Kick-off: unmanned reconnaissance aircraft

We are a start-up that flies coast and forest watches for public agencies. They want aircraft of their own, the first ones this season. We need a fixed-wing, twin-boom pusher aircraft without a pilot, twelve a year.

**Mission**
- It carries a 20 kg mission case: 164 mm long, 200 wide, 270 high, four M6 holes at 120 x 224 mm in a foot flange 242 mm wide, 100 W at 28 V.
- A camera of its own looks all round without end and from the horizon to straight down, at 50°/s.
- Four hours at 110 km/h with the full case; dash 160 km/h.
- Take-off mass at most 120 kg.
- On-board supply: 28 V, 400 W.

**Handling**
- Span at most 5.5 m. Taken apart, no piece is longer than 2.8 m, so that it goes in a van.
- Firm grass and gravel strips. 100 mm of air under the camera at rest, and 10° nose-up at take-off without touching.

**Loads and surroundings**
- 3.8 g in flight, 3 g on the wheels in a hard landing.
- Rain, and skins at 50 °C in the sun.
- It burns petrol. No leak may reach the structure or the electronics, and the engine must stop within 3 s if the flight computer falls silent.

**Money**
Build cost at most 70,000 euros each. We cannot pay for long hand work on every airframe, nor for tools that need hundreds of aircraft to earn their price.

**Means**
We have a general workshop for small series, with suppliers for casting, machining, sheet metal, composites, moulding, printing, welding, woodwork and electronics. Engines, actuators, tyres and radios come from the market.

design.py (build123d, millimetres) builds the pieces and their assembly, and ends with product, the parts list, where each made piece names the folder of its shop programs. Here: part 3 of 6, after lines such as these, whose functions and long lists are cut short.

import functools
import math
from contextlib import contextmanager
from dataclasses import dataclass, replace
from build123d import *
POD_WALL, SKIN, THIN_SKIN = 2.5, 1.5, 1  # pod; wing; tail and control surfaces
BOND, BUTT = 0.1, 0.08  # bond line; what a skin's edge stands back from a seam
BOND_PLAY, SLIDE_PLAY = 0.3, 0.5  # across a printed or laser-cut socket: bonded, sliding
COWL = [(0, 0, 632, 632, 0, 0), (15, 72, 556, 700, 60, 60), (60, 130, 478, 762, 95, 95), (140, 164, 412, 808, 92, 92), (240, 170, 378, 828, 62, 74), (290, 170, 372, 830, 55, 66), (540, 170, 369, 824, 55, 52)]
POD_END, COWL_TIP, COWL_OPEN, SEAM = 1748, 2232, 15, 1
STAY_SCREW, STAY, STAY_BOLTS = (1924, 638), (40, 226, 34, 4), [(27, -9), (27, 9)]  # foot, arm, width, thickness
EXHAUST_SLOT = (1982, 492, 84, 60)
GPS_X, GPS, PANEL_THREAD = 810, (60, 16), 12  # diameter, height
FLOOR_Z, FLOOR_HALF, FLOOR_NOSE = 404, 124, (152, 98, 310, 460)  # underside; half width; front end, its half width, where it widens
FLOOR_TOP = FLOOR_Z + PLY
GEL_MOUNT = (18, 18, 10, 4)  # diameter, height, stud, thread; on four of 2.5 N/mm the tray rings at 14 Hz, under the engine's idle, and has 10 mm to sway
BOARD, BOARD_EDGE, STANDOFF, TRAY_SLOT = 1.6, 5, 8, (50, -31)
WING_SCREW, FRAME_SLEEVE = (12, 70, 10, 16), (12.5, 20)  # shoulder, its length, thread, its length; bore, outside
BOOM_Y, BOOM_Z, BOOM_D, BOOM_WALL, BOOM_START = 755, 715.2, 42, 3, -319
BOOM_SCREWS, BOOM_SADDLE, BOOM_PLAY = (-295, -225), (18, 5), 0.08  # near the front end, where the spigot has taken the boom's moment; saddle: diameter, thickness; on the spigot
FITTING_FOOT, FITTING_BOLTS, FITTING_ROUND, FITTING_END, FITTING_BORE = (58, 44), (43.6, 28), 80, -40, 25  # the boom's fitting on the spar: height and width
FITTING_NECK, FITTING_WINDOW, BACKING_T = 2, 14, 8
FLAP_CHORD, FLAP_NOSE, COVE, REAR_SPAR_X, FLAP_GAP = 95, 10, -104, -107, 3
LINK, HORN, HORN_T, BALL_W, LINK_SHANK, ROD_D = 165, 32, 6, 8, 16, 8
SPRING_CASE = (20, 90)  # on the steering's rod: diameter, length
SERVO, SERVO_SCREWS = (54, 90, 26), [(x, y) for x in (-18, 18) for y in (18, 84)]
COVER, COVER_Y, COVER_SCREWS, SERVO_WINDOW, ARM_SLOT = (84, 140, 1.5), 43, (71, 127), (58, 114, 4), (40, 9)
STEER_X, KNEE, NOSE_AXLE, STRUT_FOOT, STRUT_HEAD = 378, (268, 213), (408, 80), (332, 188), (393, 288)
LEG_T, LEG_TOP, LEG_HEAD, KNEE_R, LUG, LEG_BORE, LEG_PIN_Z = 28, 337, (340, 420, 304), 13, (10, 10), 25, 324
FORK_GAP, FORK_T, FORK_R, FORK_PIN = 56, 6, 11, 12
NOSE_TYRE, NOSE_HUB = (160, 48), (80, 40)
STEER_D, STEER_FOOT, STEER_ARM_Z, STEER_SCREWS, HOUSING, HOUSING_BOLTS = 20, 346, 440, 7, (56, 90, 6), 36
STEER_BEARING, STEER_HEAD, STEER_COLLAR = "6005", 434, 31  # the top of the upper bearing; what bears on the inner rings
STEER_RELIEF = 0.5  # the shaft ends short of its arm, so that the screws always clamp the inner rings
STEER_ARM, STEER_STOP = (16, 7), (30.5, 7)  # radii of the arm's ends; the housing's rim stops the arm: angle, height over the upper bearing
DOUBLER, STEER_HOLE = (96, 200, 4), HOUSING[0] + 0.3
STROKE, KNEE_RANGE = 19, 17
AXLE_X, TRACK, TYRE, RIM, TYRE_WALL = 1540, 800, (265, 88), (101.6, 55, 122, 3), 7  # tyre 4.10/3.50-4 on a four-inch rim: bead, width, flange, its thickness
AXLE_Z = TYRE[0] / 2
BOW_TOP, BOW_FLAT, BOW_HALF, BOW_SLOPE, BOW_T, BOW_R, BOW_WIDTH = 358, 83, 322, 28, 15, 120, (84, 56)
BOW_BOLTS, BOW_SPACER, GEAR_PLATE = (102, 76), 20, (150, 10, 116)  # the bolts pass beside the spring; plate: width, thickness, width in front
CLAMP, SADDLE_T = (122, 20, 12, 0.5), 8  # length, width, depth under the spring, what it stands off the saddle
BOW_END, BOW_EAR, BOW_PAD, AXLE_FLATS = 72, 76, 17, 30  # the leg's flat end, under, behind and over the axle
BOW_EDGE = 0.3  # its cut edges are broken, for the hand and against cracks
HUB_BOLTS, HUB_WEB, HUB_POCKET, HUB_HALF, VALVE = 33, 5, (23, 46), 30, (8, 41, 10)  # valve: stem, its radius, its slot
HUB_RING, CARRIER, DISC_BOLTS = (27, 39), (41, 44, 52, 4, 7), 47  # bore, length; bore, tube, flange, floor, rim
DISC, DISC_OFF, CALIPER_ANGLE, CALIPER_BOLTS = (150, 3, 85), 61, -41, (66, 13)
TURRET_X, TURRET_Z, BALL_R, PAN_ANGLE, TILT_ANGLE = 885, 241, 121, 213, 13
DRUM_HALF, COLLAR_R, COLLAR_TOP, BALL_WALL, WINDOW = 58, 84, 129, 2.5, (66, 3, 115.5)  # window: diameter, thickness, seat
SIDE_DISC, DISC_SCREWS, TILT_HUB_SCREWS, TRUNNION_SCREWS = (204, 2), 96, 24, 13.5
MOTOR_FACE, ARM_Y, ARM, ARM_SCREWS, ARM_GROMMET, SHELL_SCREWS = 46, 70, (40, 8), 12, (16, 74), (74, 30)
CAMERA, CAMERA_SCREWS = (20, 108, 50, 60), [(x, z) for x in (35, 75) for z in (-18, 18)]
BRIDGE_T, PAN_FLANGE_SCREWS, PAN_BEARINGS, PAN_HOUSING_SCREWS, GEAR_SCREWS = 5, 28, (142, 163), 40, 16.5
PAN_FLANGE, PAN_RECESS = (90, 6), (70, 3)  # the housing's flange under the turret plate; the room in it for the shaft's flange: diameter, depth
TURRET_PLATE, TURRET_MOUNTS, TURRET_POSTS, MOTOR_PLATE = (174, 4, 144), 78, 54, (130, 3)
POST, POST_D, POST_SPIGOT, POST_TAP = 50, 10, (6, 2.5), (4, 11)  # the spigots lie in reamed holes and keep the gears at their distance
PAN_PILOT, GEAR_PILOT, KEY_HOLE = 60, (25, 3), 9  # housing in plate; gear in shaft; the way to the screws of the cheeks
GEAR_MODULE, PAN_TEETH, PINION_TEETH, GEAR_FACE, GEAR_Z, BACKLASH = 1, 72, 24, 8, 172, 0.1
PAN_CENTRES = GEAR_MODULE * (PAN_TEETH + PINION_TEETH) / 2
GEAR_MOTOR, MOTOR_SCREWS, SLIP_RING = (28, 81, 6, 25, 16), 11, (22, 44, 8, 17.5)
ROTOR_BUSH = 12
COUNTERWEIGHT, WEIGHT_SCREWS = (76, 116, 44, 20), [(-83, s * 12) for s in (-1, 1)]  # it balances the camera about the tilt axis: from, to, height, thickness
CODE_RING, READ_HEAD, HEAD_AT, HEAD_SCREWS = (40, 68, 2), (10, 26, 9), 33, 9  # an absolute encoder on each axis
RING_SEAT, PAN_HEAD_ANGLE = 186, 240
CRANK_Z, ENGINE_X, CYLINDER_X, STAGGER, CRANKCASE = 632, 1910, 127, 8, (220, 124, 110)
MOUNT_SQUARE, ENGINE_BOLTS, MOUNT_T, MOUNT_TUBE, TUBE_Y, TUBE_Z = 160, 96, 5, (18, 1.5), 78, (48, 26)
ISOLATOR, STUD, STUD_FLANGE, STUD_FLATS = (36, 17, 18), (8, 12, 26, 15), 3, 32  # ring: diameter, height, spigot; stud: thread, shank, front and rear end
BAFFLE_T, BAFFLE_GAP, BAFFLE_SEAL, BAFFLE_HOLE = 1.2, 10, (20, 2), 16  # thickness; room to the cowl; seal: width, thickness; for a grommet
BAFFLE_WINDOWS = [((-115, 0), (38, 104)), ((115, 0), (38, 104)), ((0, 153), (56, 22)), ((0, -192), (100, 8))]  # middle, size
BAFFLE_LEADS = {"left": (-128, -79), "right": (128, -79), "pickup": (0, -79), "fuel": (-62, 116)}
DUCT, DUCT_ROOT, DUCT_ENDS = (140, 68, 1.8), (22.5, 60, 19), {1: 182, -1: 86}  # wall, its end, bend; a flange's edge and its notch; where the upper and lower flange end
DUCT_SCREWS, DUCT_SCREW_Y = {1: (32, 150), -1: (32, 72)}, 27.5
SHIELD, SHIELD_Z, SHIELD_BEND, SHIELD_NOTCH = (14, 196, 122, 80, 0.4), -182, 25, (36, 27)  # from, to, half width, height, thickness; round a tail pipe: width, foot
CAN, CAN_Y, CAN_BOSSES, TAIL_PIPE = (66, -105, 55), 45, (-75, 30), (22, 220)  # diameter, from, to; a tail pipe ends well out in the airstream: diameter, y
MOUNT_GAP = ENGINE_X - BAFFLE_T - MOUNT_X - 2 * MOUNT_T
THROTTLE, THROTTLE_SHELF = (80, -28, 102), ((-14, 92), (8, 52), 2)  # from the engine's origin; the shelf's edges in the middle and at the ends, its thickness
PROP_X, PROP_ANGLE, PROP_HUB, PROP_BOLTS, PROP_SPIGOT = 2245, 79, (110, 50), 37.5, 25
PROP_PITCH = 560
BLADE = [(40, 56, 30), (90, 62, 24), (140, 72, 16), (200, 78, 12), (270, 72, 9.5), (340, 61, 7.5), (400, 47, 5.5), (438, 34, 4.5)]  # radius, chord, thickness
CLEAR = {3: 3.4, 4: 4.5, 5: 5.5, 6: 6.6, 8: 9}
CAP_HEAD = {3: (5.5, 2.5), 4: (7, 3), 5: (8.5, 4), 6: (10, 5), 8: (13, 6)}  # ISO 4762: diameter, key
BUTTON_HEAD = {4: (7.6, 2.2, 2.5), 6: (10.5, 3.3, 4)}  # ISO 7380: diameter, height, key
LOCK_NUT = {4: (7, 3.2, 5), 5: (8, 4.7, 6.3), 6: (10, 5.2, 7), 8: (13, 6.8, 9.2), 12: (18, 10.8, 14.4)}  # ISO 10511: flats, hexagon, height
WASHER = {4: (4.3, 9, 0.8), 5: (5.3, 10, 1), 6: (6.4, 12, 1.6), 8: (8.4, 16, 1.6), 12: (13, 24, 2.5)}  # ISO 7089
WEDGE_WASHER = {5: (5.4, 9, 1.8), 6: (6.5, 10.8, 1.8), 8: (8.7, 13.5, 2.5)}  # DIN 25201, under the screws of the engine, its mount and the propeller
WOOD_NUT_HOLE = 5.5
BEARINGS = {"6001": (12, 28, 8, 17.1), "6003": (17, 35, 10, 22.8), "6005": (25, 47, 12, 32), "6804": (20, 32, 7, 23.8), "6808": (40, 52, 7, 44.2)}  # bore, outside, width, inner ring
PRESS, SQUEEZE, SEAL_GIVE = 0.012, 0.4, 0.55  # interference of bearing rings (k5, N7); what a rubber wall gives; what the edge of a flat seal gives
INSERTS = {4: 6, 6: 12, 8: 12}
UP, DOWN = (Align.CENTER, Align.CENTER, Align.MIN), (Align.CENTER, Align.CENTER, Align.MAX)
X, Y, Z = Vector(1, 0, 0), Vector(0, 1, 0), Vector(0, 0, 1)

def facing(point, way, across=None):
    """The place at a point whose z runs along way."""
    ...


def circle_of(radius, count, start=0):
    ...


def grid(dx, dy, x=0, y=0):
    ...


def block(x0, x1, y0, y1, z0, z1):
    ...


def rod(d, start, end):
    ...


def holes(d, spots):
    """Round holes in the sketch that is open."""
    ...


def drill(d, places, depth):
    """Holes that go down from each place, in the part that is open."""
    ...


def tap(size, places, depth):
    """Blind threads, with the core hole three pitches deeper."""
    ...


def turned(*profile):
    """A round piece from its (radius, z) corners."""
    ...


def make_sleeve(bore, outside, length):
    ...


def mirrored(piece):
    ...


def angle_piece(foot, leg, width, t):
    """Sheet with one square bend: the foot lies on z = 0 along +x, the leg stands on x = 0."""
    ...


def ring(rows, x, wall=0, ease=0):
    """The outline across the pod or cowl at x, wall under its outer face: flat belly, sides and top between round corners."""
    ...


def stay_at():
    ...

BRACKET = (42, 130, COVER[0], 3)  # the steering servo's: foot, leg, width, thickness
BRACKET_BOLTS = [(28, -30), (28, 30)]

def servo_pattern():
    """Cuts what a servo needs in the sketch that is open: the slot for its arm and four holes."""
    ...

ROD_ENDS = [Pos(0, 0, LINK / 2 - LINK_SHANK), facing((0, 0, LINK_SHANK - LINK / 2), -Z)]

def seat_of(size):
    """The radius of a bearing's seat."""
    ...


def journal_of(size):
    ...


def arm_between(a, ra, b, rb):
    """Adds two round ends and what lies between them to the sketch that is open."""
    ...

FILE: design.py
def make_fork_arm():
    with BuildPart() as arm:
        with BuildSketch() as side:
            arm_between(KNEE, FORK_R, NOSE_AXLE, FORK_R)
            arm_between(STRUT_FOOT, FORK_R - 1, (STRUT_FOOT[0] - 18, STRUT_FOOT[1] - 19), FORK_R - 1)
            fillet([v for v in side.vertices() if 15 < math.dist((v.X, v.Y), STRUT_FOOT) < 25], 8)
            holes(6.4, [KNEE, STRUT_FOOT, NOSE_AXLE])
        extrude(amount=FORK_T / 2, both=True)
    return arm.part


FORK_PIN_ENDS = [Pos(0, 0, FORK_GAP / 2), facing((0, 0, -FORK_GAP / 2), -Z)]
FORK_PIN_TAP = (6, 13)


def fork_pin_blank():
    r, h = FORK_PIN / 2 - 0.02, FORK_GAP / 2
    return turned((0, -h), (r - 0.5, -h), (r, 0.5 - h), (r, h - 0.5), (r - 0.5, h), (0, h))


def make_fork_pin():
    with BuildPart() as pin:
        add(fork_pin_blank())
        tap(FORK_PIN_TAP[0], FORK_PIN_ENDS, FORK_PIN_TAP[1])
    return pin.part


FORK_SPACER = (FORK_GAP - LEG_T) / 2 - 0.05


def make_fork_spacer():
    return make_sleeve(FORK_PIN + 0.2, 16, FORK_SPACER)


def make_nose_wheel_spacer():
    return make_sleeve(FORK_PIN + 0.2, 16, LEG_T - 2 * BEARINGS["6001"][2])


def make_nose_hub():
    r, h, seat, shoulder = NOSE_HUB[0] / 2, NOSE_HUB[1] / 2, seat_of("6001"), LEG_T / 2 - BEARINGS["6001"][2]
    half = [(r, h - 1), (r - 1, h), (r - 4, h), (r - 8, LEG_T / 2), (seat + 0.4, LEG_T / 2), (seat, LEG_T / 2 - 0.4), (seat, shoulder), (seat - 2, shoulder)]
    return turned(*half, *((x, -z) for x, z in half[::-1]))


STEER_TOP = STEER_ARM_Z - HORN_T / 2
STEER_SCREW_SPOTS = [(-STEER_SCREWS, 0), (STEER_SCREWS, 0)]
SHAFT_PIN_AT = facing((0, STEER_D / 2, LEG_PIN_Z), Y)
SHAFT_TOP = STEER_TOP - STEER_RELIEF


def steering_shaft_blank():
    r, collar, journal, foot, top = STEER_D / 2, STEER_COLLAR / 2, journal_of(STEER_BEARING), LEG_TOP - LEG_BORE, SHAFT_TOP
    return turned((0, foot), (r - 0.52, foot), (r - 0.02, foot + 0.5), (r - 0.02, LEG_TOP), (collar, LEG_TOP), (collar, STEER_FOOT), (journal, STEER_FOOT), (journal, top - 0.5), (journal - 0.5, top), (0, top))


def make_steering_shaft():
    with BuildPart() as shaft:
        add(steering_shaft_blank())
        tap(5, [Pos(x, y, SHAFT_TOP) for x, y in STEER_SCREW_SPOTS], 12)
        drill(6.2, [SHAFT_PIN_AT], STEER_D)
    return shaft.part


def steering_housing_blank():
    """It passes through the floor, so that its bearings stand far apart."""
    body, flange, t = HOUSING[0] / 2, HOUSING[1] / 2, HOUSING[2]
    seat, width = seat_of(STEER_BEARING), BEARINGS[STEER_BEARING][2]
    low, top = STEER_FOOT, STEER_HEAD
    rim, inner = top + STEER_STOP[1], seat + 1
    return turned((seat + 0.4, low), (body - 1, low), (body, low + 1), (body, FLOOR_Z - t), (flange, FLOOR_Z - t), (flange, FLOOR_Z), (body, FLOOR_Z), (body, rim - 0.5), (body - 0.5, rim), (inner, rim), (inner, top), (seat + 0.4, top),
                  (seat, top - 0.4), (seat, top - width), (seat - 2, top - width), (seat - 2, low + width), (seat, low + width), (seat, low + 0.4))


def make_steering_housing():
    """The steering arm swings in a gap in its rim; the gap's ends lie flat against the arm's sides and stop it."""
    (hub, tip), (angle, high) = STEER_ARM, STEER_STOP
    lean = math.radians(angle) - math.asin((hub - tip) / HORN)
    wall = [(hub * math.cos(lean) + t * math.sin(lean), hub * math.sin(lean) - t * math.cos(lean)) for t in (0, 40)]
    with BuildPart() as housing:
        add(steering_housing_blank())
        with BuildSketch(Plane.XY.offset(STEER_HEAD)):
            Polygon(*((-x, y) for x, y in wall), *wall[::-1], align=None)
        extrude(amount=high + 1, mode=Mode.SUBTRACT)
        drill(5, [Pos(x, y, FLOOR_Z) for x, y in circle_of(HOUSING_BOLTS, 4, 45)], HOUSING[2])
    return housing.part


def make_steering_spacer():
    return make_sleeve(BEARINGS[STEER_BEARING][0] + 0.2, STEER_COLLAR, STEER_TOP - STEER_HEAD)


def make_steering_bearing_spacer():
    bore, _, width, _ = BEARINGS[STEER_BEARING]
    return make_sleeve(bore + 0.2, STEER_COLLAR, STEER_HEAD - STEER_FOOT - 2 * width)


def make_steering_doubler():
    """Spreads the nose leg's moment over the floor."""
    with BuildPart() as doubler:
        with BuildSketch():
            RectangleRounded(*DOUBLER[:2], 10)
            holes(STEER_HOLE, [(0, 0)])
            holes(CLEAR[5], circle_of(HOUSING_BOLTS, 4, 45))
        extrude(amount=DOUBLER[2] / 2, both=True)
    return doubler.part


def make_steering_arm():
    with BuildPart() as arm:
        with BuildSketch():
            arm_between((0, 0), STEER_ARM[0], (0, -HORN), STEER_ARM[1])
            holes(5.1, STEER_SCREW_SPOTS)
            holes(4, [(0, -HORN)])
        extrude(amount=HORN_T / 2, both=True)
    return arm.part


def make_servo_bracket():
    with BuildPart() as bracket:
        add(angle_piece(*BRACKET))
        drill(CLEAR[5], [Pos(x, y, BRACKET[3]) for x, y in BRACKET_BOLTS], BRACKET[3])
        with BuildSketch(Plane.YZ.offset(-1).shift_origin((-1, 0, STEER_ARM_Z - FLOOR_TOP))):
            RectangleRounded(*ARM_SLOT, 3)
            with Locations(*SERVO_SCREWS):
                Circle(CLEAR[4] / 2)
        extrude(amount=BRACKET[3] + 2, mode=Mode.SUBTRACT)
    return bracket.part


BOW_KNEE_Z = BOW_TOP - (BOW_HALF - BOW_FLAT) * math.tan(math.radians(BOW_SLOPE))
CALIPER_SPOTS = [tuple((Rot(0, 0, CALIPER_ANGLE) * Pos(CALIPER_BOLTS[0], s * CALIPER_BOLTS[1], 0)).position)[:2] for s in (-1, 1)]
BOW_EAR_LINE = [(-BOW_WIDTH[1] / 2, BOW_PAD), (-BOW_WIDTH[1] / 2, -16), (BOW_EAR / 2 - 12, -BOW_END), (BOW_EAR - 16, -BOW_END), (BOW_EAR, -30), (BOW_WIDTH[1] / 2, BOW_PAD)]  # from the axle: aft, up


def bow_tangents():
    """Where the straight part of a leg begins and ends, on its upper face."""
    slope = math.radians(BOW_SLOPE)
    outer = BOW_R + BOW_T
    return [outer * math.tan(a / 2) for a in (slope, math.pi / 2 - slope)]


def bow_section(width, y, z, lean):
    """Across the spring, from a point on its upper face where that falls by lean."""
    with BuildSketch(Plane(Pos(0, y, z) * Rot(90 - lean, 0, 0))) as section:
        Rectangle(width, BOW_T, align=(Align.CENTER, Align.MAX))
        chamfer(section.vertices(), BOW_EDGE)
    return section.sketch

def make_main_gear_bow():
    """One spring from wheel to wheel, clamped so that no hole weakens its middle; x = 0 and the floor as in the aircraft's axle line."""
    (first, second), (wide, narrow), outer = bow_tangents(), BOW_WIDTH, BOW_R + BOW_T
    cos, sin = math.cos(math.radians(BOW_SLOPE)), math.sin(math.radians(BOW_SLOPE))
    shoulder = bow_section(wide, BOW_FLAT + first * cos, BOW_TOP - first * sin, BOW_SLOPE)
    knee = bow_section(narrow, BOW_HALF - second * cos, BOW_KNEE_Z + second * sin, BOW_SLOPE)
    upright = BOW_KNEE_Z - second - AXLE_Z
    with BuildPart() as bow:
        with BuildSketch(Plane.XZ.offset(-BOW_HALF)):
            with Locations((0, AXLE_Z)):
                Polygon((-narrow / 2, upright), *BOW_EAR_LINE[1:], (narrow / 2, upright), align=None)
        extrude(amount=BOW_T)
        chamfer([e for face in bow.faces().filter_by(Plane.XZ) for e in face.edges().sort_by(Axis.Z)[:-1]], BOW_EDGE)
        revolve(knee, Axis((0, BOW_HALF - outer, BOW_KNEE_Z - second), -X), 90 - BOW_SLOPE)
        loft([shoulder, knee], ruled=True)
        revolve(shoulder, Axis((0, BOW_FLAT - first, BOW_TOP - outer), X), BOW_SLOPE)
        extrude(bow_section(wide, 0, BOW_TOP, 0), amount=BOW_FLAT - first, dir=Y)
        drill(12, [facing((0, BOW_HALF, AXLE_Z), Y)], BOW_T)
        drill(CLEAR[6], [facing((x, BOW_HALF, AXLE_Z + z), Y) for x, z in CALIPER_SPOTS], BOW_T)
        mirror(about=Plane.XZ)
    return bow.part


BOW_SPACER_L = FLOOR_Z - GEAR_PLATE[1] - BOW_TOP - SADDLE_T
CLAMP_HIGH = CLAMP[2] + BOW_T - CLAMP[3]
CLAMP_HOLES = [facing((s * BOW_BOLTS[0] / 2, CLAMP_HIGH, 0), Y) for s in (-1, 1)]


def make_bow_clamp():
    """Its cheeks locate the spring and stop short of the saddle, so that the bolts squeeze."""
    length, width, depth, _ = CLAMP
    with BuildPart() as clamp:
        with BuildSketch() as side:
            Rectangle(length, CLAMP_HIGH, align=(Align.CENTER, Align.MIN))
            with Locations((0, depth)):
                Rectangle(BOW_WIDTH[0] + 2 * SLIDE_PLAY, CLAMP_HIGH, align=(Align.CENTER, Align.MIN), mode=Mode.SUBTRACT)
            chamfer([v for v in side.vertices() if abs(v.Y - CLAMP_HIGH) < 0.01], 1)
        extrude(amount=width / 2, both=True)
        drill(8.2, CLAMP_HOLES, CLAMP_HIGH)
    return clamp.part


def make_bow_saddle():
    with BuildPart() as saddle:
        with BuildSketch():
            RectangleRounded(*CLAMP[:2], 4)
            holes(8.2, [(s * BOW_BOLTS[0] / 2, 0) for s in (-1, 1)])
        extrude(amount=SADDLE_T / 2, both=True)
    return saddle.part


def make_bow_spacer():
    return make_sleeve(8.2, BOW_SPACER, BOW_SPACER_L)


AXLE_FOOT = BOW_HALF - TRACK / 2  # along the axle, from the wheel's middle
AXLE_THREADS = [(AXLE_FOOT - BOW_T - 18, AXLE_FOOT - BOW_T + 2), (HUB_HALF + 18, HUB_HALF + 2.4)]  # tip, end


def main_axle_blank():
    (inner, _), (outer, _) = AXLE_THREADS
    r = BEARINGS["6003"][0] / 2
    return turned((0, inner), (5, inner), (6, inner + 1), (6, AXLE_FOOT), (18, AXLE_FOOT), (18, AXLE_FOOT + 6), (11, AXLE_FOOT + 13), (11, -HUB_HALF), (r, -HUB_HALF),
                  (r, HUB_HALF - 0.8), (r - 0.5, HUB_HALF - 0.3), (6, HUB_HALF - 0.3), (6, outer - 1), (5, outer), (0, outer))


def make_main_axle():
    """Its collar has two flats, by which a spanner holds it while the nuts are tightened."""
    with BuildPart() as axle:
        add(main_axle_blank())
        with Locations(*((s * (AXLE_FLATS / 2 + 5), 0, AXLE_FOOT) for s in (-1, 1))):
            Box(10, 40, 20, align=UP, mode=Mode.SUBTRACT)
    return axle.part


HUB_SPOTS, DISC_BOLT_SPOTS = circle_of(HUB_BOLTS, 6, 30), circle_of(DISC_BOLTS, 6)


def hub_blank():
    bead, half, flange = RIM[0] / 2, RIM[1] / 2, RIM[2] / 2
    seat, shoulder = seat_of("6003"), HUB_HALF - BEARINGS["6003"][2]
    return turned((seat - 2, 0), (bead - 1, 0), (bead, 1), (bead, half), (flange, half), (flange, HUB_HALF - 0.5), (flange - 0.5, HUB_HALF), (seat + 0.4, HUB_HALF), (seat, HUB_HALF - 0.4), (seat, shoulder), (seat - 2, shoulder))


def make_hub_half():
    """The tube's stem comes out through a slot in the face where the halves meet."""
    with BuildPart() as hub:
        add(hub_blank())
        with BuildSketch(Plane.XY.offset(HUB_WEB)):
            Circle(HUB_POCKET[1])
            Circle(HUB_POCKET[0], mode=Mode.SUBTRACT)
        extrude(amount=HUB_HALF, mode=Mode.SUBTRACT)
        drill(6.2, [Pos(x, y, HUB_WEB) for x, y in HUB_SPOTS], HUB_WEB)
        with BuildSketch():
            SlotCenterPoint((RIM[0] / 2, 0), (VALVE[1], 0), VALVE[2])
        extrude(amount=VALVE[2] / 2 + 0.5, mode=Mode.SUBTRACT)
    return hub.part


def make_hub_ring():
    """Lies in the bores of both halves, and keeps their bearings in line."""
    (bore, length), r = HUB_RING, seat_of("6003") - 2.02
    return turned((bore / 2, 0), (r - 0.5, 0), (r, 0.5), (r, length - 0.5), (r - 0.5, length), (bore / 2, length))


def make_main_wheel_spacer():
    return make_sleeve(17.5, 22, 2 * (HUB_HALF - BEARINGS["6003"][2]))


def disc_carrier_blank():
    bore, tube, flange, floor, rim = CARRIER
    hole, pilot = HUB_POCKET[0] + 0.05, DISC[2] / 2 - 0.1
    return turned((hole + 0.5, HUB_WEB), (tube, HUB_WEB), (tube, DISC_OFF - rim), (flange, DISC_OFF - rim), (flange, DISC_OFF), (pilot, DISC_OFF), (pilot, DISC_OFF + 2), (pilot - 0.5, DISC_OFF + 2.5),
                  (bore, DISC_OFF + 2.5), (bore, HUB_WEB + floor), (hole, HUB_WEB + floor), (hole, HUB_WEB + 0.5))


def make_disc_carrier():
    """A cup on the hub's boss; the disc has a pilot and screws of its own, and comes off without unbolting the rim."""
    with BuildPart() as carrier:
        add(disc_carrier_blank())
        drill(6.2, [Pos(x, y, HUB_WEB + CARRIER[3]) for x, y in HUB_SPOTS], CARRIER[3])
        drill(4, [Pos(x, y, DISC_OFF) for x, y in DISC_BOLT_SPOTS], CARRIER[4])
    return carrier.part


def make_brake_disc():
    with BuildPart() as disc:
        with BuildSketch():
            Circle(DISC[0] / 2)
            Circle(DISC[2] / 2, mode=Mode.SUBTRACT)
            holes(CLEAR[4], DISC_BOLT_SPOTS)
        extrude(amount=DISC[1] / 2, both=True)
    return disc.part


# ---------------------------------------------------------------- turret, round the centre of the ball: x is the line of sight, y the tilt axis

DISC_SEAT = DRUM_HALF - SIDE_DISC[1]
DISC_SPOTS = circle_of(DISC_SCREWS, 4, 45)


def slice_of_ball(radius, half):
    reach = math.degrees(math.asin(half / radius))
    return Solid.make_sphere(radius, Plane((0, 0, 0), x_dir=-X, z_dir=Y), -reach, reach)


def make_turret_drum():
    glass, thick, seat = WINDOW
    with BuildPart() as room:
        add(slice_of_ball(BALL_R - BALL_WALL, DISC_SEAT - 7))
        add(block(CAMERA[0] + 6, 200, CAMERA[2] / 2, CAMERA[2] / 2 + 4, -28, 28), mode=Mode.SUBTRACT)
        add(block(-200, -COUNTERWEIGHT[0], COUNTERWEIGHT[3] / 2, COUNTERWEIGHT[3] / 2 + 4, -COUNTERWEIGHT[2] / 2, COUNTERWEIGHT[2] / 2), mode=Mode.SUBTRACT)
        add(rod(glass + 8, (seat - 4, 0, 0), (200, 0, 0)), mode=Mode.SUBTRACT)
    with BuildPart() as drum:
        add(slice_of_ball(BALL_R, DRUM_HALF))
        add(rod(glass + 12, (seat - 4, 0, 0), (seat + thick + 0.5, 0, 0)))
        add(room.part, mode=Mode.SUBTRACT)
        for s in (-1, 1):
            drill(2 * DISC_SCREWS - 12, [facing((0, s * DRUM_HALF, 0), s * Y)], 15)
            drill(SIDE_DISC[0] + 0.8, [facing((0, s * DRUM_HALF, 0), s * Y)], SIDE_DISC[1])
            drill(5, [facing((x, s * DISC_SEAT, z), s * Y) for x, z in DISC_SPOTS], 8)
        drill(glass + 0.3, [facing((seat + 10, 0, 0), X)], 10)
        drill(glass - 10, [facing((seat + 1, 0, 0), X)], 6)
        drill(3.4, [facing((x, CAMERA[2] / 2 + 4, z), Y) for x, z in CAMERA_SCREWS], 4)
        drill(CLEAR[4], [facing((x, COUNTERWEIGHT[3] / 2 + 4, z), Y) for x, z in WEIGHT_SCREWS], 4)
    return drum.part


WEIGHT_TAPS, WEIGHT_TAP = [Pos(x, y, COUNTERWEIGHT[3] / 2) for x, y in WEIGHT_SCREWS], (4, 10)


def make_counterweight():
    near, far, height, t = COUNTERWEIGHT
    with BuildPart() as weight:
        with BuildSketch():
            Circle(far)
            with Locations((-near, 0)):
                Rectangle(far, height, align=(Align.MAX, Align.CENTER), mode=Mode.INTERSECT)
        extrude(amount=t / 2, both=True)
        tap(WEIGHT_TAP[0], WEIGHT_TAPS, WEIGHT_TAP[1])
    return weight.part


def make_side_disc():
    with BuildPart() as disc:
        with BuildSketch():
            Circle(SIDE_DISC[0] / 2)
            holes(40.3, [(0, 0)])
            holes(CLEAR[4], DISC_SPOTS)
            holes(CLEAR[3], circle_of(TILT_HUB_SCREWS, 3))
        extrude(amount=SIDE_DISC[1] / 2, both=True)
    return disc.part


TILT_BEARING = MOTOR_FACE + 7
MOTOR_SPOTS, RING_SPOTS = circle_of(MOTOR_SCREWS, 4, 45), circle_of(TILT_HUB_SCREWS, 3, 60)
HEAD_SPOTS = [(HEAD_AT, s * HEAD_SCREWS) for s in (-1, 1)]


def tilt_hub_blank():
    seat, top = seat_of("6804"), TILT_BEARING + BEARINGS["6804"][2]
    return turned((8.05, MOTOR_FACE), (29, MOTOR_FACE), (29, DISC_SEAT), (20, DISC_SEAT), (20, top - 0.5), (19.5, top), (seat + 0.4, top), (seat, top - 0.4), (seat, TILT_BEARING), (14.5, TILT_BEARING),
                  (14.5, MOTOR_FACE + 3), (8.05, MOTOR_FACE + 3))


def make_tilt_hub():
    """Holds a tilt bearing; the tilt motor is flanged to its floor."""
    with BuildPart() as hub:
        add(tilt_hub_blank())
        drill(3, [Pos(x, y, DISC_SEAT) for x, y in circle_of(TILT_HUB_SCREWS, 3)], 10)
        drill(3.2, [Pos(x, y, MOTOR_FACE + 3) for x, y in MOTOR_SPOTS], 3)
    return hub.part


TRUNNION_SET = facing((17, 0, ARM_Y - 4), X)


def trunnion_blank():
    r, shoulder = journal_of("6804"), TILT_BEARING + BEARINGS["6804"][2]
    return turned((3.01, TILT_BEARING), (r - 0.5, TILT_BEARING), (r, TILT_BEARING + 0.5), (r, shoulder), (11.8, shoulder), (11.8, shoulder + 2), (17, shoulder + 2), (17, ARM_Y), (6.95, ARM_Y),
                  (6.95, ARM_Y + 3.5), (6.45, ARM_Y + 4), (3.01, ARM_Y + 4))


def make_trunnion():
    with BuildPart() as trunnion:
        add(trunnion_blank())
        drill(3, [Pos(x, y, ARM_Y) for x, y in circle_of(TRUNNION_SCREWS, 3, 60)], 8)
        drill(4, [TRUNNION_SET], 17)
    return trunnion.part


ARM_TAPS = [facing((s * ARM_SCREWS, COLLAR_TOP, 0), Y) for s in (-1, 1)]


def make_yoke_arm():
    with BuildPart() as arm:
        with BuildSketch():
            Circle(ARM[0] / 2)
            Rectangle(ARM[0], COLLAR_TOP, align=(Align.CENTER, Align.MIN))
            holes(14, [(0, 0)])
            holes(ARM_GROMMET[0], [(0, 42), (0, ARM_GROMMET[1])])
            holes(CLEAR[3], circle_of(TRUNNION_SCREWS, 3, 150) + [(y, x) for x, y in HEAD_SPOTS])
        extrude(amount=ARM[1] / 2, both=True)
        tap(4, ARM_TAPS, 9)
    return arm.part


SHELL_SPOTS = [(s * SHELL_SCREWS[0] * math.cos(math.radians(SHELL_SCREWS[1])), SHELL_SCREWS[0] * math.sin(math.radians(SHELL_SCREWS[1]))) for s in (-1, 1)]


def make_yoke_shell():
    """One cheek of the ball with half of the collar."""
    cheek = DRUM_HALF + 1
    with BuildPart() as shell:
        Sphere(BALL_R, rotation=(90, 0, 0))
        add(block(-200, 200, cheek, 200, -200, 200), mode=Mode.INTERSECT)
        with BuildPart():
            add(rod(2 * COLLAR_R, (0, 0, 70), (0, 0, COLLAR_TOP)))
            add(block(-200, 200, 0.2, 200, 0, 200), mode=Mode.INTERSECT)
            with BuildPart(mode=Mode.SUBTRACT):
                Sphere(BALL_R + 1.5, rotation=(90, 0, 0))
                add(block(-200, 200, -10, cheek, -200, 200), mode=Mode.INTERSECT)
        Sphere(BALL_R - BALL_WALL, rotation=(90, 0, 0), mode=Mode.SUBTRACT)
        with BuildPart(mode=Mode.SUBTRACT):
            add(rod(2 * (COLLAR_R - BALL_WALL), (0, 0, 50), (0, 0, COLLAR_TOP + 1)))
            for x, y in SHELL_SPOTS:
                add(rod(20, (x, y, COLLAR_TOP - 10), (x, y, COLLAR_TOP + 2)), mode=Mode.SUBTRACT)
        drill(5, [Pos(x, y, COLLAR_TOP) for x, y in SHELL_SPOTS], 11)
    return shell.part


ARM_SPOTS = grid(2 * ARM_SCREWS, 2 * ARM_Y + ARM[1])
BRIDGE_TOP = COLLAR_TOP + BRIDGE_T


def make_yoke_bridge():
    with BuildPart() as bridge:
        with BuildSketch():
            Circle(COLLAR_R)
            holes(30.2, [(0, 0)])
            holes(CLEAR[4], ARM_SPOTS + [(s * x, s * y) for x, y in SHELL_SPOTS for s in (-1, 1)] + circle_of(PAN_FLANGE_SCREWS, 4, 45))
        extrude(amount=BRIDGE_T / 2, both=True)
    return bridge.part


PAN_TOP = PAN_BEARINGS[1] + BEARINGS["6808"][2]
GEAR_SPOTS = circle_of(GEAR_SCREWS, 3)


def pan_shaft_blank():
    r, top, bore = journal_of("6808"), PAN_TOP - 0.2, GEAR_PILOT[0] / 2
    return turned((bore, BRIDGE_TOP - 3), (14.45, BRIDGE_TOP - 3), (14.95, BRIDGE_TOP - 2.5), (14.95, BRIDGE_TOP), (34, BRIDGE_TOP), (34, BRIDGE_TOP + 6), (21.5, BRIDGE_TOP + 6), (21.5, PAN_BEARINGS[0]),
                  (r, PAN_BEARINGS[0]), (r, top - 0.5), (r - 0.5, top), (bore + 0.4, top), (bore, top - 0.4))


def make_pan_shaft():
    with BuildPart() as shaft:
        add(pan_shaft_blank())
        drill(4, [Pos(x, y, BRIDGE_TOP + 6) for x, y in circle_of(PAN_FLANGE_SCREWS, 4, 45)], 6)
        tap(3, [Pos(x, y, PAN_TOP - 0.2) for x, y in GEAR_SPOTS], 8)
    return shaft.part


def make_pan_bearing_spacer():
    bore, _, width, _ = BEARINGS["6808"]
    return make_sleeve(bore + 0.2, bore + 4, PAN_BEARINGS[1] - PAN_BEARINGS[0] - width)


PLATE_TOP = TURRET_PLATE[2] + TURRET_PLATE[1]
PAN_HOUSING_SPOTS = circle_of(PAN_HOUSING_SCREWS, 4, 45)


def pan_housing_blank():
    seat, shoulder, pilot, body = seat_of("6808"), PAN_BEARINGS[0] + BEARINGS["6808"][2], PAN_PILOT / 2 - 0.02, PAN_PILOT / 2 - 0.5
    flange, recess, face = PAN_FLANGE[0] / 2, PAN_RECESS[0] / 2, TURRET_PLATE[2]
    foot = face - PAN_FLANGE[1]
    mouth = foot + PAN_RECESS[1]
    return turned((seat + 0.4, mouth), (recess, mouth), (recess, foot), (flange, foot), (flange, face), (pilot, face), (pilot, PLATE_TOP), (body, PLATE_TOP + 2), (body, PAN_TOP - 0.5), (body - 0.5, PAN_TOP),
                  (seat + 0.4, PAN_TOP), (seat, PAN_TOP - 0.4), (seat, PAN_BEARINGS[1]), (seat - 1.5, PAN_BEARINGS[1]), (seat - 1.5, shoulder), (seat, shoulder), (seat, mouth + 0.4))


def make_pan_housing():
    """The turret plate comes down over it last, so that the shaft is pressed into its bearings before the ball hangs on it."""
    with BuildPart() as housing:
        add(pan_housing_blank())
        drill(4, [Pos(x, y, TURRET_PLATE[2]) for x, y in PAN_HOUSING_SPOTS], PAN_FLANGE[1])
    return housing.part


POST_SPOTS, MOUNT_SPOTS = circle_of(TURRET_POSTS, 3, 60), circle_of(TURRET_MOUNTS, 4, 45)


def make_turret_plate():
    with BuildPart() as plate:
        with BuildSketch():
            Circle(TURRET_PLATE[0] / 2)
            holes(PAN_PILOT, [(0, 0)])
            holes(CLEAR[4], PAN_HOUSING_SPOTS + MOUNT_SPOTS)
            holes(POST_SPIGOT[0], POST_SPOTS)
            holes(KEY_HOLE, circle_of(SHELL_SCREWS[0], 2, 90))
        extrude(amount=TURRET_PLATE[1] / 2, both=True)
    return plate.part


POST_ENDS = [Pos(0, 0, POST + POST_SPIGOT[1]), Pos(0, 0, -POST_SPIGOT[1]) * Rot(180, 0, 0)]


def turret_post_blank():
    r, long = POST_SPIGOT[0] / 2 - 0.02, POST_SPIGOT[1]
    foot = [(0, -long), (r - 0.4, -long), (r, 0.4 - long), (r, 0), (POST_D / 2, 0)]
    return turned(*foot, *((x, POST - z) for x, z in foot[::-1]))


def make_turret_post():
    with BuildPart() as post:
        add(turret_post_blank())
        tap(POST_TAP[0], POST_ENDS, POST_TAP[1])
    return post.part


SLIP_SPOTS = circle_of(SLIP_RING[3], 3, 60)
PAN_HEAD_SPOTS = [tuple((Rot(0, 0, PAN_HEAD_ANGLE) * Pos(*spot)).position)[:2] for spot in HEAD_SPOTS]


def make_motor_plate():
    with BuildPart() as plate:
        with BuildSketch():
            Circle(MOTOR_PLATE[0] / 2)
            holes(SLIP_RING[0] + 0.4, [(0, 0)])
            holes(3, SLIP_SPOTS)
            holes(GEAR_MOTOR[4], [(PAN_CENTRES, 0)])
            holes(3.2, [(PAN_CENTRES + x, y) for x, y in MOTOR_SPOTS])
            holes(CLEAR[3], PAN_HEAD_SPOTS)
            holes(POST_SPIGOT[0], POST_SPOTS)
        extrude(amount=MOTOR_PLATE[1] / 2, both=True)
    return plate.part


def gear_face(teeth):
    """Involute teeth of 20 degrees, one of them on +x."""
    pitch = GEAR_MODULE * teeth / 2
    base, tip, root = pitch * math.cos(math.radians(20)), pitch + GEAR_MODULE, pitch - 1.25 * GEAR_MODULE
    involute = lambda r: math.tan(math.acos(min(1, base / r))) - math.acos(min(1, base / r))
    half = lambda r: (math.pi * GEAR_MODULE / 2 - BACKLASH) / (2 * pitch) + involute(pitch) - involute(r)
    at = lambda r, a: (r * math.cos(a), r * math.sin(a))
    edges = []
    for k in range(teeth):
        a, b = 2 * math.pi * k / teeth, 2 * math.pi * (k + 1) / teeth
        edges += [Edge.make_three_point_arc(*(at(r, a + s * half(r)) for r in (root, pitch, tip))) for s in (-1, 1)]
        edges += [Edge.make_line(at(tip, a - half(tip)), at(tip, a + half(tip))), Edge.make_line(at(root, a + half(root)), at(root, b - half(root)))]
    return Face(Wire(edges))


GEAR_HUB = RING_SEAT + 1.5


def pan_gear_blank():
    """As turned, before its teeth are cut."""
    tip, top = GEAR_MODULE * (PAN_TEETH / 2 + 1), GEAR_Z + GEAR_FACE
    bore, pilot, foot, ring = ROTOR_BUSH / 2, GEAR_PILOT[0] / 2 - 0.02, PAN_TOP - GEAR_PILOT[1], CODE_RING[0] / 2
    return turned((bore, foot), (pilot - 0.4, foot), (pilot, foot + 0.4), (pilot, PAN_TOP), (21.5, PAN_TOP), (21.5, GEAR_Z), (tip, GEAR_Z), (tip, top), (28, top), (28, RING_SEAT),
                  (ring, RING_SEAT), (ring, GEAR_HUB - 0.4), (ring - 0.4, GEAR_HUB), (12, GEAR_HUB), (12, top), (bore, top))


def make_pan_gear():
    with BuildPart() as gear:
        add(pan_gear_blank())
        add(Solid.extrude(gear_face(PAN_TEETH), Z * 300), mode=Mode.INTERSECT)
        drill(3.2, [Pos(x, y, GEAR_HUB) for x, y in GEAR_SPOTS], GEAR_HUB - PAN_TOP)
        tap(3, [Pos(x, y, RING_SEAT) for x, y in RING_SPOTS], 7)
    return gear.part


PINION_SET = facing((8, 0, GEAR_Z + GEAR_FACE + 5), X)


def make_pan_pinion():
    """A spring inside spreads its two halves until each bears on one flank of the pan gear; they are drawn as one"""
    spread, top = math.degrees(0.8 * BACKLASH / (GEAR_MODULE * PINION_TEETH / 2)), GEAR_Z + GEAR_FACE
    with BuildPart() as pinion:
        for k, turn in enumerate((-spread, spread)):
            add(Solid.extrude(gear_face(PINION_TEETH), Z * GEAR_FACE / 2).moved(Pos(0, 0, GEAR_Z + k * GEAR_FACE / 2) * Rot(0, 0, turn)))
        add(rod(16, (0, 0, top), (0, 0, top + 10)))
        drill(GEAR_MOTOR[2] + 0.02, [Pos(0, 0, top + 10)], GEAR_FACE + 10)
        drill(4, [PINION_SET], 8)
    return pinion.part


# ---------------------------------------------------------------- engine mount, baffles and propeller

STUD_LENGTH = 2 * ISOLATOR[1] + MOUNT_T + STUD_FLANGE
STUD_FRONT, STUD_REAR = -STUD[2], STUD_LENGTH + STUD[3]


def engine_stud_blank():
    """Its flange stands on z = 0; its shoulder sets how far the rubber is squeezed."""
    r, shank, flange = STUD[0] / 2, STUD[1] / 2, ISOLATOR[0] / 2
    return turned((0, STUD_FRONT), (r - 0.8, STUD_FRONT), (r, STUD_FRONT + 0.8), (r, 0), (flange, 0), (flange, STUD_FLANGE), (shank, STUD_FLANGE), (shank, STUD_LENGTH - 0.5), (shank - 0.5, STUD_LENGTH),
                  (r, STUD_LENGTH), (r, STUD_REAR - 0.8), (r - 0.8, STUD_REAR), (0, STUD_REAR))


def make_engine_stud():
    with BuildPart() as stud:
        add(engine_stud_blank())
        with Locations(*((s * (STUD_FLATS / 2 + 5), 0, 0) for s in (-1, 1))):
            Box(10, 40, 20, mode=Mode.SUBTRACT)
    return stud.part


def make_snubbing_washer():
    with BuildPart() as washer:
        with BuildSketch():
            Circle(ISOLATOR[0] / 2)
            holes(8.4, [(0, 0)])
        extrude(amount=STUD_FLANGE / 2, both=True)
    return washer.part


def make_mount_foot():
    corners = grid(MOUNT_SQUARE, MOUNT_SQUARE)
    with BuildPart() as foot:
        with BuildSketch():
            RectangleRounded(MOUNT_SQUARE + ISOLATOR[0] - 4, MOUNT_SQUARE + 28, 20)
            RectangleRounded(MOUNT_SQUARE - ISOLATOR[0] + 4, MOUNT_SQUARE, 8, mode=Mode.SUBTRACT)
            with Locations(*corners):
                Circle(ISOLATOR[0] / 2 + 1)
            holes(ISOLATOR[2], corners)
            holes(5, grid(2 * TUBE_Y, 2 * TUBE_Z[0]))
        extrude(amount=MOUNT_T / 2, both=True)
    return foot.part


def engine_holes():
    """Cuts the way for the generator, the engine's screws and the throttle rod in the sketch that is open."""
    holes(108, [(0, 0)])
    holes(8.4, grid(ENGINE_BOLTS, ENGINE_BOLTS))
    with Locations((THROTTLE[1] - 4, THROTTLE[2] - HORN + 3)):
        RectangleRounded(22, 24, 5, mode=Mode.SUBTRACT)


def make_engine_plate():
    top = THROTTLE[2] - FLAP_NOSE + 6
    with BuildPart() as plate:
        with BuildSketch() as outline:
            Polygon((-62, -64), (62, -64), (92, -38), (92, 38), (62, 64), (30, top), (-50, top), (-62, 64), (-92, 38), (-92, -38), align=None)
            fillet(outline.vertices(), 6)
            engine_holes()
        extrude(amount=MOUNT_T / 2, both=True)
    return plate.part


TUBE_SLANT = math.degrees(math.atan((TUBE_Z[0] - TUBE_Z[1]) / MOUNT_GAP))
TUBE_LENGTH = math.hypot(MOUNT_GAP, TUBE_Z[0] - TUBE_Z[1])


def make_mount_tube():
    with BuildPart() as tube:
        with BuildSketch(Plane.YZ):
            Circle(MOUNT_TUBE[0] / 2)
            Circle(MOUNT_TUBE[0] / 2 - MOUNT_TUBE[1], mode=Mode.SUBTRACT)
        extrude(amount=TUBE_LENGTH, both=True)
        with Locations(Rot(0, -TUBE_SLANT, 0)):
            Box(MOUNT_GAP, 100, 200, mode=Mode.INTERSECT)
    return tube.part


def make_throttle_shelf():
    """As wide as the servo in the middle, and narrow where it is welded."""
    front = LINK - THROTTLE[0] - BAFFLE_T - MOUNT_T - MOUNT_GAP
    rear, (near, far), (left, right) = front + MOUNT_GAP, THROTTLE_SHELF[0], THROTTLE_SHELF[1]
    with BuildPart() as shelf:
        with BuildSketch():
            Polygon((front, left), (-28, near), (28, near), (rear, left), (rear, right), (28, far), (-28, far), (front, right), align=None)
            servo_pattern()
            holes(40, [(0, SERVO[1] / 2 + 6)])
        extrude(amount=THROTTLE_SHELF[2] / 2, both=True)
    return shelf.part


def cowl_face(wall):
    """The room inside the cowl at the baffle, laid flat round the crank's axis."""
    x = COWL_TIP - ENGINE_X
    return Plane.YZ.offset(x).to_local_coords(Face(ring(COWL, x, POD_WALL + wall))).moved(Pos(0, -CRANK_Z, 0))


def make_baffle():
    """It is clamped between engine and mount."""
    with BuildPart() as baffle:
        with BuildSketch():
            add(cowl_face(BAFFLE_GAP))
            engine_holes()
            for middle, size in BAFFLE_WINDOWS:
                with Locations(middle):
                    RectangleRounded(*size, 3.5, mode=Mode.SUBTRACT)
            holes(BAFFLE_HOLE, BAFFLE_LEADS.values())
        extrude(amount=BAFFLE_T / 2, both=True)
    return baffle.part


def make_baffle_seal():
    """It rubs on the cowl, and lets the engine move on its mount."""
    stay = stay_at().position
    with BuildPart() as seal:
        with BuildSketch():
            add(cowl_face(-SEAL_GIVE))
            add(cowl_face(BAFFLE_SEAL[0]), mode=Mode.SUBTRACT)
            with Locations(*((s * stay.Y, stay.Z - CRANK_Z) for s in (-1, 1))):
                Rectangle(2 * STAY[3] + 4, STAY[2] + 4, mode=Mode.SUBTRACT)
        extrude(amount=BAFFLE_SEAL[1] / 2, both=True)
    return seal.part


DUCT_Z, DUCT_EDGE = CRANKCASE[2] / 2, DUCT[0] - DUCT[2]


def duct_flange(up):
    """The flat part of the upper or lower flange, from the rear end of its bend to the front end."""
    (inner, notch, back), end, free = DUCT_ROOT, DUCT_ENDS[up], DUCT_EDGE - BAFFLE_T
    return [(DUCT[1], DUCT_EDGE), (DUCT[1], free), (end, free), (end, inner), (back, inner), (back, notch), (BOND, notch), (BOND, DUCT_EDGE)]


def make_cylinder_duct_right():
    """From the engine's origin: it leads from the baffle to the fins, and covers them."""
    wall, end, bend = DUCT
    with BuildPart() as duct:
        with BuildSketch(Plane.YZ.offset(BOND)):
            RectangleRounded(2 * (wall + BAFFLE_T), 2 * (DUCT_Z + BAFFLE_T), bend + BAFFLE_T)
            RectangleRounded(2 * wall, 2 * DUCT_Z, bend, mode=Mode.SUBTRACT)
            with Locations((DUCT_EDGE, 0)):
                Rectangle(400, 200, align=(Align.MAX, Align.CENTER), mode=Mode.SUBTRACT)
        extrude(amount=end - BOND)
        for up, screws in DUCT_SCREWS.items():
            with BuildSketch(Plane.XY.offset(up * (DUCT_Z + BAFFLE_T / 2))):
                Polygon(*duct_flange(up)[::-1], align=None)
                holes(CLEAR[5], [(x, DUCT_SCREW_Y) for x in screws])
            extrude(amount=BAFFLE_T / 2, both=True)
    return duct.part


def make_cylinder_duct_left():
    return mirrored(make_cylinder_duct_right())


SHIELD_SPOTS = [(CYLINDER_X + s * STAGGER / 2 + x, s * CAN_Y) for x in CAN_BOSSES for s in (-1, 1)]
TAIL_PIPE_X = EXHAUST_SLOT[0] - ENGINE_X


def make_heat_shield():
    """A trough under both silencers; its underside is z = 0."""
    start, stop, half, height, t = SHIELD
    with BuildPart() as shield:
        with BuildSketch(Plane.YZ.offset(start)):
            with Locations((0, height)):
                RectangleRounded(2 * (half + t), 2 * height, SHIELD_BEND + t)
                RectangleRounded(2 * half, 2 * (height - t), SHIELD_BEND, mode=Mode.SUBTRACT)
                Rectangle(4 * half, 2 * height, align=(Align.CENTER, Align.MIN), mode=Mode.SUBTRACT)
        extrude(amount=stop - start)
        for s in (-1, 1):
            with Locations((TAIL_PIPE_X + s * STAGGER / 2, s * half, SHIELD_NOTCH[1])):
                Box(SHIELD_NOTCH[0], 10, height, align=UP, mode=Mode.SUBTRACT)
        drill(CLEAR[5], [Pos(x, y, t) for x, y in SHIELD_SPOTS], t)
    return shield.part


PROP_SPOTS = circle_of(PROP_BOLTS, 6, 30)


def blade_section(r, chord, thick):
    """Flat on its driving face, which looks aft (+z), and set at the pitch angle."""
    angle = min(math.degrees(math.atan(PROP_PITCH / (2 * math.pi * r))), 30 - 8 * (r < 60))
    back = [(chord * (0.5 - u), thick / 2 - 1 - (thick - 1) * (2.9 * math.sqrt(u) - 1.7 * u - 1.2 * u * u) / 0.97) for u in (0, 0.03, 0.12, 0.3, 0.55, 0.8, 1)]
    face = [(-chord / 2, thick / 2), (chord / 2, thick / 2)]
    at = Plane(Pos(r, 0, 0) * Rot(-angle, 0, 0) * Plane.YZ.location)
    p, q = ([at.from_local_coords(c) for c in line] for line in (back, face))
    return Wire([Edge.make_spline(p, parameters=list(range(7))), Edge.make_line(p[-1], q[0]), Edge.make_line(*q), Edge.make_line(q[1], p[0])])


def make_propeller():
    with BuildPart() as propeller:
        Cylinder(PROP_HUB[0] / 2, PROP_HUB[1])
        with PolarLocations(0, 2):
            add(Solid.make_loft([blade_section(*row) for row in BLADE]))
        drill(PROP_SPIGOT + 0.2, [Pos(0, 0, PROP_HUB[1])], 2 * PROP_HUB[1])
        drill(8.2, [Pos(x, y, PROP_HUB[1]) for x, y in PROP_SPOTS], 2 * PROP_HUB[1])
    return propeller.part


def make_pressure_plate():
    with BuildPart() as plate:
        with BuildSketch():
            Circle(PROP_HUB[0] / 2 - 4)
            holes(PROP_SPIGOT, [(0, 0)])
            holes(8.4, PROP_SPOTS)
        extrude(amount=3, both=True)
    return plate.part


# ---------------------------------------------------------------- bought parts

def socket(key, top, depth):
    with BuildSketch(Plane.XY.offset(top)) as recess:
        RegularPolygon(key / 2, 6, major_radius=False)
    extrude(recess.sketch, amount=-depth, mode=Mode.SUBTRACT)


def make_cap_screw(d, length):
    head, key = CAP_HEAD[d]
    with BuildPart() as screw:
        add(turned((0, -length), (0.4 * d, -length), (d / 2, 0.1 * d - length), (d / 2, 0), (head / 2, 0), (head / 2, 0.9 * d), (0.45 * head, d), (0, d)))
        socket(key, d, 0.55 * d)
    return screw.part


def make_button_screw(d, length):
    head, high, key = BUTTON_HEAD[d]
    with BuildPart() as screw:
        add(turned((0, -length), (0.4 * d, -length), (d / 2, 0.1 * d - length), (d / 2, 0), (head / 2, 0), (head / 2, 0.15 * high), (0.42 * head, 0.55 * high), (0.25 * head, high), (0, high)))
        socket(key, high, 0.6 * high)
    return screw.part


def make_set_screw(d, length):
    with BuildPart() as screw:
        add(turned((0, -length), (0.3 * d, -length), (d / 2, 0.2 * d - length), (d / 2, 0), (0, 0)))
        socket(d / 2, 0, d / 2)
    return screw.part


def make_shoulder_screw():
    """Its head bears on z = 0."""
    d, length, size, tip = WING_SCREW
    r, end = d / 2 - 0.01, -length - tip
    with BuildPart() as screw:
        add(turned((0, end), (0.4 * size, end), (size / 2, end + 1), (size / 2, -length - 3), (0.4 * size, -length - 3), (0.4 * size, -length), (r - 0.3, -length), (r, 0.3 - length), (r, 0), (9, 0), (9, 7), (8, 8), (0, 8)))
        socket(6, 8, 5)
    return screw.part


def make_boom_saddle():
    """Its hollow side lies on the boom, whose axis is x."""
    d, t = BOOM_SADDLE
    with BuildPart() as saddle:
        add(make_sleeve(WASHER[6][0], d, BOOM_D / 2 + t))
        add(rod(BOOM_D, (-d, 0, 0), (d, 0, 0)), mode=Mode.SUBTRACT)
    return saddle.part


def hexagon(flats, height, bore):
    with BuildPart() as piece:
        with BuildSketch():
            RegularPolygon(flats / 2, 6, major_radius=False)
            Circle(bore / 2, mode=Mode.SUBTRACT)
        extrude(amount=height)
    return piece.part


def make_lock_nut(d):
    flats, low, high = LOCK_NUT[d]
    with BuildPart() as nut:
        add(hexagon(flats, low, d))
        add(make_sleeve(d, 0.94 * flats, high))
    return nut.part


def make_washer(d):
    return make_sleeve(*WASHER[d])


def make_wedge_washer(d):
    return make_sleeve(*WEDGE_WASHER[d])


def make_panel_nut():
    return hexagon(15, 2.5, PANEL_THREAD)


def make_tee_nut():
    return turned((2, -6.9), (WOOD_NUT_HOLE / 2 + 0.02, -6.9), (WOOD_NUT_HOLE / 2 + 0.02, 0), (7.5, 0), (7.5, 1.1), (2, 1.1))


def make_sleeve_nut():
    with BuildPart() as nut:
        add(hexagon(10, 3, 4))
        add(make_sleeve(4, WOOD_NUT_HOLE - 0.2, 7).moved(Pos(0, 0, -7)))
    return nut.part


def make_insert(d):
    with BuildPart() as insert:
        Cylinder((d + 1) / 2, INSERTS[d], align=DOWN)
        Cylinder(d / 2, INSERTS[d], align=DOWN, mode=Mode.SUBTRACT)
    return insert.part


def make_pin(d, length):
    return turned((0, 0), (d / 2, 0), (d / 2, length), (0, length))


def make_knee_bush():
    return make_sleeve(FORK_PIN + 0.02, 14.04, LEG_T)


def make_inner_ring(size):
    bore, _, width, ring = BEARINGS[size]
    return turned((bore / 2 + 0.3, 0), (ring / 2, 0), (ring / 2, width), (bore / 2 + 0.3, width), (bore / 2, width - 0.3), (bore / 2, 0.3))


def make_outer_ring(size):
    _, outside, width, ring = BEARINGS[size]
    seal, r = (ring + 3 * outside) / 8, outside / 2
    half = [(ring / 2 + 0.1, 0.4), (seal, 0.4), (seal, 0), (r - 0.3, 0), (r, 0.3)]
    return turned(*half, *((x, width - z) for x, z in half[::-1]))

def make_standoff():
    with BuildPart() as standoff:
        add(hexagon(5.5, STANDOFF, 3))
        Cylinder(2, 2, align=UP)
        Cylinder(1.5, 6, align=DOWN)
    return standoff.part


def make_isolator(d, height, stud, size, deep):
    """Tapped on top, with a stud under it."""
    with BuildPart() as isolator:
        Cylinder(d / 2, height, align=UP)
        drill(size, [Pos(0, 0, height)], deep)
        Cylinder(size / 2, stud, align=DOWN)
    return isolator.part


def make_engine_isolator():
    """One ring, with its spigot in the mount, which is z = 0."""
    (d, height, spigot), bore = ISOLATOR, STUD[1] / 2
    return turned((bore, BOND - MOUNT_T / 2), (spigot / 2, BOND - MOUNT_T / 2), (spigot / 2, 0), (d / 2, 0), (d / 2, height - 4), (STUD_FLATS / 2, height + SQUEEZE), (bore, height + SQUEEZE))


def make_tray_mount():
    """With a stud at each end."""
    d, height, stud, size = GEL_MOUNT
    return turned((0, -stud), (size / 2, -stud), (size / 2, 0), (d / 2, 0), (d / 2, height), (size / 2, height), (size / 2, height + stud), (0, height + stud))


def make_grommet(d, t):
    """Unsqueezed, for a hole of d in a wall of t, with a lip that holds it in."""
    r, inner = d / 2, d / 2 - 3
    return turned((inner, -t - 1.5), (r + SQUEEZE, -t - 1.5), (r + 1.2, -t), (r + SQUEEZE, -t), (r + SQUEEZE, 0), (r + 3, 0), (r + 3, 2), (inner, 2))


def make_trunnion_sleeve():
    """Guards the cable from the arm to beyond the tilt hub."""
    r, hole = 3 + SQUEEZE / 3, 7 + SQUEEZE / 3
    return turned((2.1, MOTOR_FACE - 2), (r, MOTOR_FACE - 2), (r, ARM_Y + 4), (hole, ARM_Y + 4), (hole, ARM_Y + ARM[1]), (3.5, ARM_Y + ARM[1]), (2.1, ARM_Y + 5))


def make_cable_bush():
    """Lines the cable way through one wall of a boom fitting."""
    r, wall = FITTING_WINDOW / 2, (FITTING_FOOT[1] - FITTING_BORE) / 2
    return turned((r - 1, -wall), (r + SQUEEZE / 3, -wall), (r + SQUEEZE / 3, 0), (r + 1.5, 0), (r + 1.5, 1), (r - 1, 1))


def make_rotor_bush():
    """Turns the slip ring's rotor with the pan gear, without holding it off its own axis."""
    inner, outer, top = (SLIP_RING[2] - SQUEEZE) / 2, (ROTOR_BUSH + SQUEEZE) / 2, GEAR_Z + GEAR_FACE
    return turned((inner, GEAR_Z), (outer, GEAR_Z), (outer, top), (outer + 2, top), (outer + 2, top + 2), (inner, top + 2))


def make_servo_case():
    """Its output shaft lies along y; the face that is screwed down looks toward -z."""
    with BuildPart() as case:
        with BuildSketch(Plane.XZ.offset(-6)):
            with Locations((0, SERVO[2] / 2 - FLAP_NOSE)):
                RectangleRounded(SERVO[0], SERVO[2], 4)
        extrude(amount=-SERVO[1])
        drill(8.1, [facing((0, 6, 0), -Y)], 8)
        drill(4, [facing((x, y, -FLAP_NOSE), -Z) for x, y in SERVO_SCREWS], 9)
    return case.part


def make_lever():
    with BuildPart() as arm:
        with BuildSketch(Plane.XZ):
            arm_between((0, 0), 7, (0, -HORN), 5.5)
            holes(4, [(0, -HORN)])
        extrude(amount=HORN_T / 2, both=True)
        add(rod(8, (0, 0, 0), (0, 14, 0)))
    return arm.part


def make_link_ball():
    with BuildPart() as ball:
        Sphere(4.5)
        Box(20, 20, 6, mode=Mode.INTERSECT)
        Cylinder(3.3, BALL_W)
        Cylinder(2.02, BALL_W, mode=Mode.SUBTRACT)
    return ball.part


def make_link_eye():
    with BuildPart() as eye:
        Cylinder(7, 5)
        add(rod(5, (6, 0, 0), (LINK_SHANK, 0, 0)))
        add(rod(4, (LINK_SHANK, 0, 0), (LINK_SHANK + 10, 0, 0)))
        Sphere(4.53, mode=Mode.SUBTRACT)
    return eye.part


def make_spring_rod():
    """Its preloaded spring gives before the nose wheel can overload the servo; it is drawn at rest, as one piece."""
    d, length = SPRING_CASE
    with BuildPart() as spring_rod:
        Cylinder(ROD_D / 2, LINK - 2 * LINK_SHANK)
        Cylinder(d / 2, length)
        drill(4, ROD_ENDS, 12)
    return spring_rod.part


STRUT_LENGTH = math.dist(STRUT_HEAD, STRUT_FOOT)
STRUT_BORE = 76  # from the upper eye


def make_strut_cylinder():
    """From its clevis down along -z; the pins lie along y."""
    with BuildPart() as strut:
        add(turned((0, -14), (11, -14), (14, -18), (14, -78), (12, -82), (7.03, -82), (7.03, -STRUT_BORE), (10.03, -STRUT_BORE), (10.03, STROKE + 7 - STRUT_BORE), (0, STROKE + 7 - STRUT_BORE)))
        with BuildSketch(Plane.XZ):
            arm_between((0, 0), 8, (0, -14), 8)
        extrude(amount=9, both=True)
        add(block(-20, 20, -LUG[1] / 2 - 0.1, LUG[1] / 2 + 0.1, -13, 20), mode=Mode.SUBTRACT)
        add(rod(6.05, (0, -20, 0), (0, 20, 0)), mode=Mode.SUBTRACT)
    return strut.part


def make_strut_rod():
    with BuildPart() as strut:
        add(rod(20, (0, 0, -STRUT_BORE), (0, 0, 7 - STRUT_BORE)))
        add(rod(14, (0, 0, -STRUT_BORE), (0, 0, 7 - STRUT_LENGTH)))
        add(rod(20, (0, -LEG_T / 2, -STRUT_LENGTH), (0, LEG_T / 2, -STRUT_LENGTH)))
        add(rod(FORK_PIN + 0.02, (0, -20, -STRUT_LENGTH), (0, 20, -STRUT_LENGTH)), mode=Mode.SUBTRACT)
    return strut.part


def make_nose_tyre():
    (d, width), hub = NOSE_TYRE, NOSE_HUB[0]
    with BuildPart() as tyre:
        with BuildSketch(Plane.XZ) as section:
            with Locations(((d + hub) / 4, 0)):
                Rectangle((d - hub) / 2, width)
            fillet(section.vertices().group_by(Axis.X)[-1], width / 2 - 2)
            fillet(section.vertices().group_by(Axis.X)[0], 6)
        revolve(axis=Axis.Z)
    return tyre.part


def make_main_tyre():
    (d, width), (bead, between_flanges) = TYRE, RIM[:2]
    middle, tall = (d + bead) / 4, (d - bead) / 4
    with BuildPart() as tyre:
        with BuildSketch(Plane.XZ):
            with Locations((middle, 0)):
                RectangleRounded(2 * tall, width, 0.94 * tall)
            with Locations((bead / 2 + 8, 0)):
                Rectangle(16 + 0.025 * bead, between_flanges)  # the bead is stretched onto the rim
            with Locations((middle, 0)):
                RectangleRounded(2 * (tall - TYRE_WALL), width - 1.4 * TYRE_WALL, 0.94 * (tall - TYRE_WALL), mode=Mode.SUBTRACT)
            with Locations(*((bead / 2 + 4, s * between_flanges) for s in (-1, 1))):
                Rectangle(16, between_flanges, mode=Mode.SUBTRACT)
            with Locations(*((d / 2, z) for z in (-15, -5, 5, 15))):
                Rectangle(6, 2.5, mode=Mode.SUBTRACT)
        revolve(axis=Axis.Z)
        add(rod(VALVE[0] + 0.04, (0, 0, 0), (middle, 0, 0)), mode=Mode.SUBTRACT)
    return tyre.part


def make_tyre_valve():
    """The tube's own stem, in the hub's coordinates: in between the rim's halves, then out to the side."""
    d, r, _ = VALVE
    with BuildPart() as valve:
        add(rod(d, (r, 0, 0), (RIM[0] / 2 + TYRE_WALL, 0, 0)))
        add(rod(d + 0.5, (r, 0, -d / 2 - 0.5), (r, 0, HUB_HALF + 4)))
    return valve.part


def make_brake_caliper():
    """Round the axle, from the leg's outer face (z = 0); it lies on +x."""
    disc = -DISC_OFF - DISC[1] - AXLE_FOOT
    with BuildPart() as caliper:
        with BuildSketch():
            with Locations((CALIPER_BOLTS[0] + 3, 0)):
                RectangleRounded(32, 44, 8)
        extrude(amount=disc + DISC[1] + 10)
        drill(DISC[0] + 4, [Pos(0, 0, disc + DISC[1] + 0.5)], DISC[1] + 1)
        drill(6, [facing((CALIPER_BOLTS[0], s * CALIPER_BOLTS[1], 0), -Z) for s in (-1, 1)], 11.5)
    return caliper.part


def make_gear_motor():
    d, length, shaft, _, boss = GEAR_MOTOR
    with BuildPart() as motor:
        add(turned((0, -length), (d / 2 - 1.5, -length), (d / 2 - 1.5, 10 - length), (d / 2, 10 - length), (d / 2, 0), (boss / 2 - 0.015, 0), (boss / 2 - 0.015, 2), (shaft / 2 + 0.05, 2), (shaft / 2 + 0.05, -5), (0, -5)))
        drill(3, [Pos(x, y, 0) for x, y in MOTOR_SPOTS], 6)
    return motor.part


def make_gear_motor_shaft():
    shaft, length = GEAR_MOTOR[2:4]
    with BuildPart() as spindle:
        add(rod(shaft, (0, 0, -5), (0, 0, length)))
        add(block(shaft / 2 - 0.5, shaft, -shaft, shaft, 8, length + 1), mode=Mode.SUBTRACT)
    return spindle.part
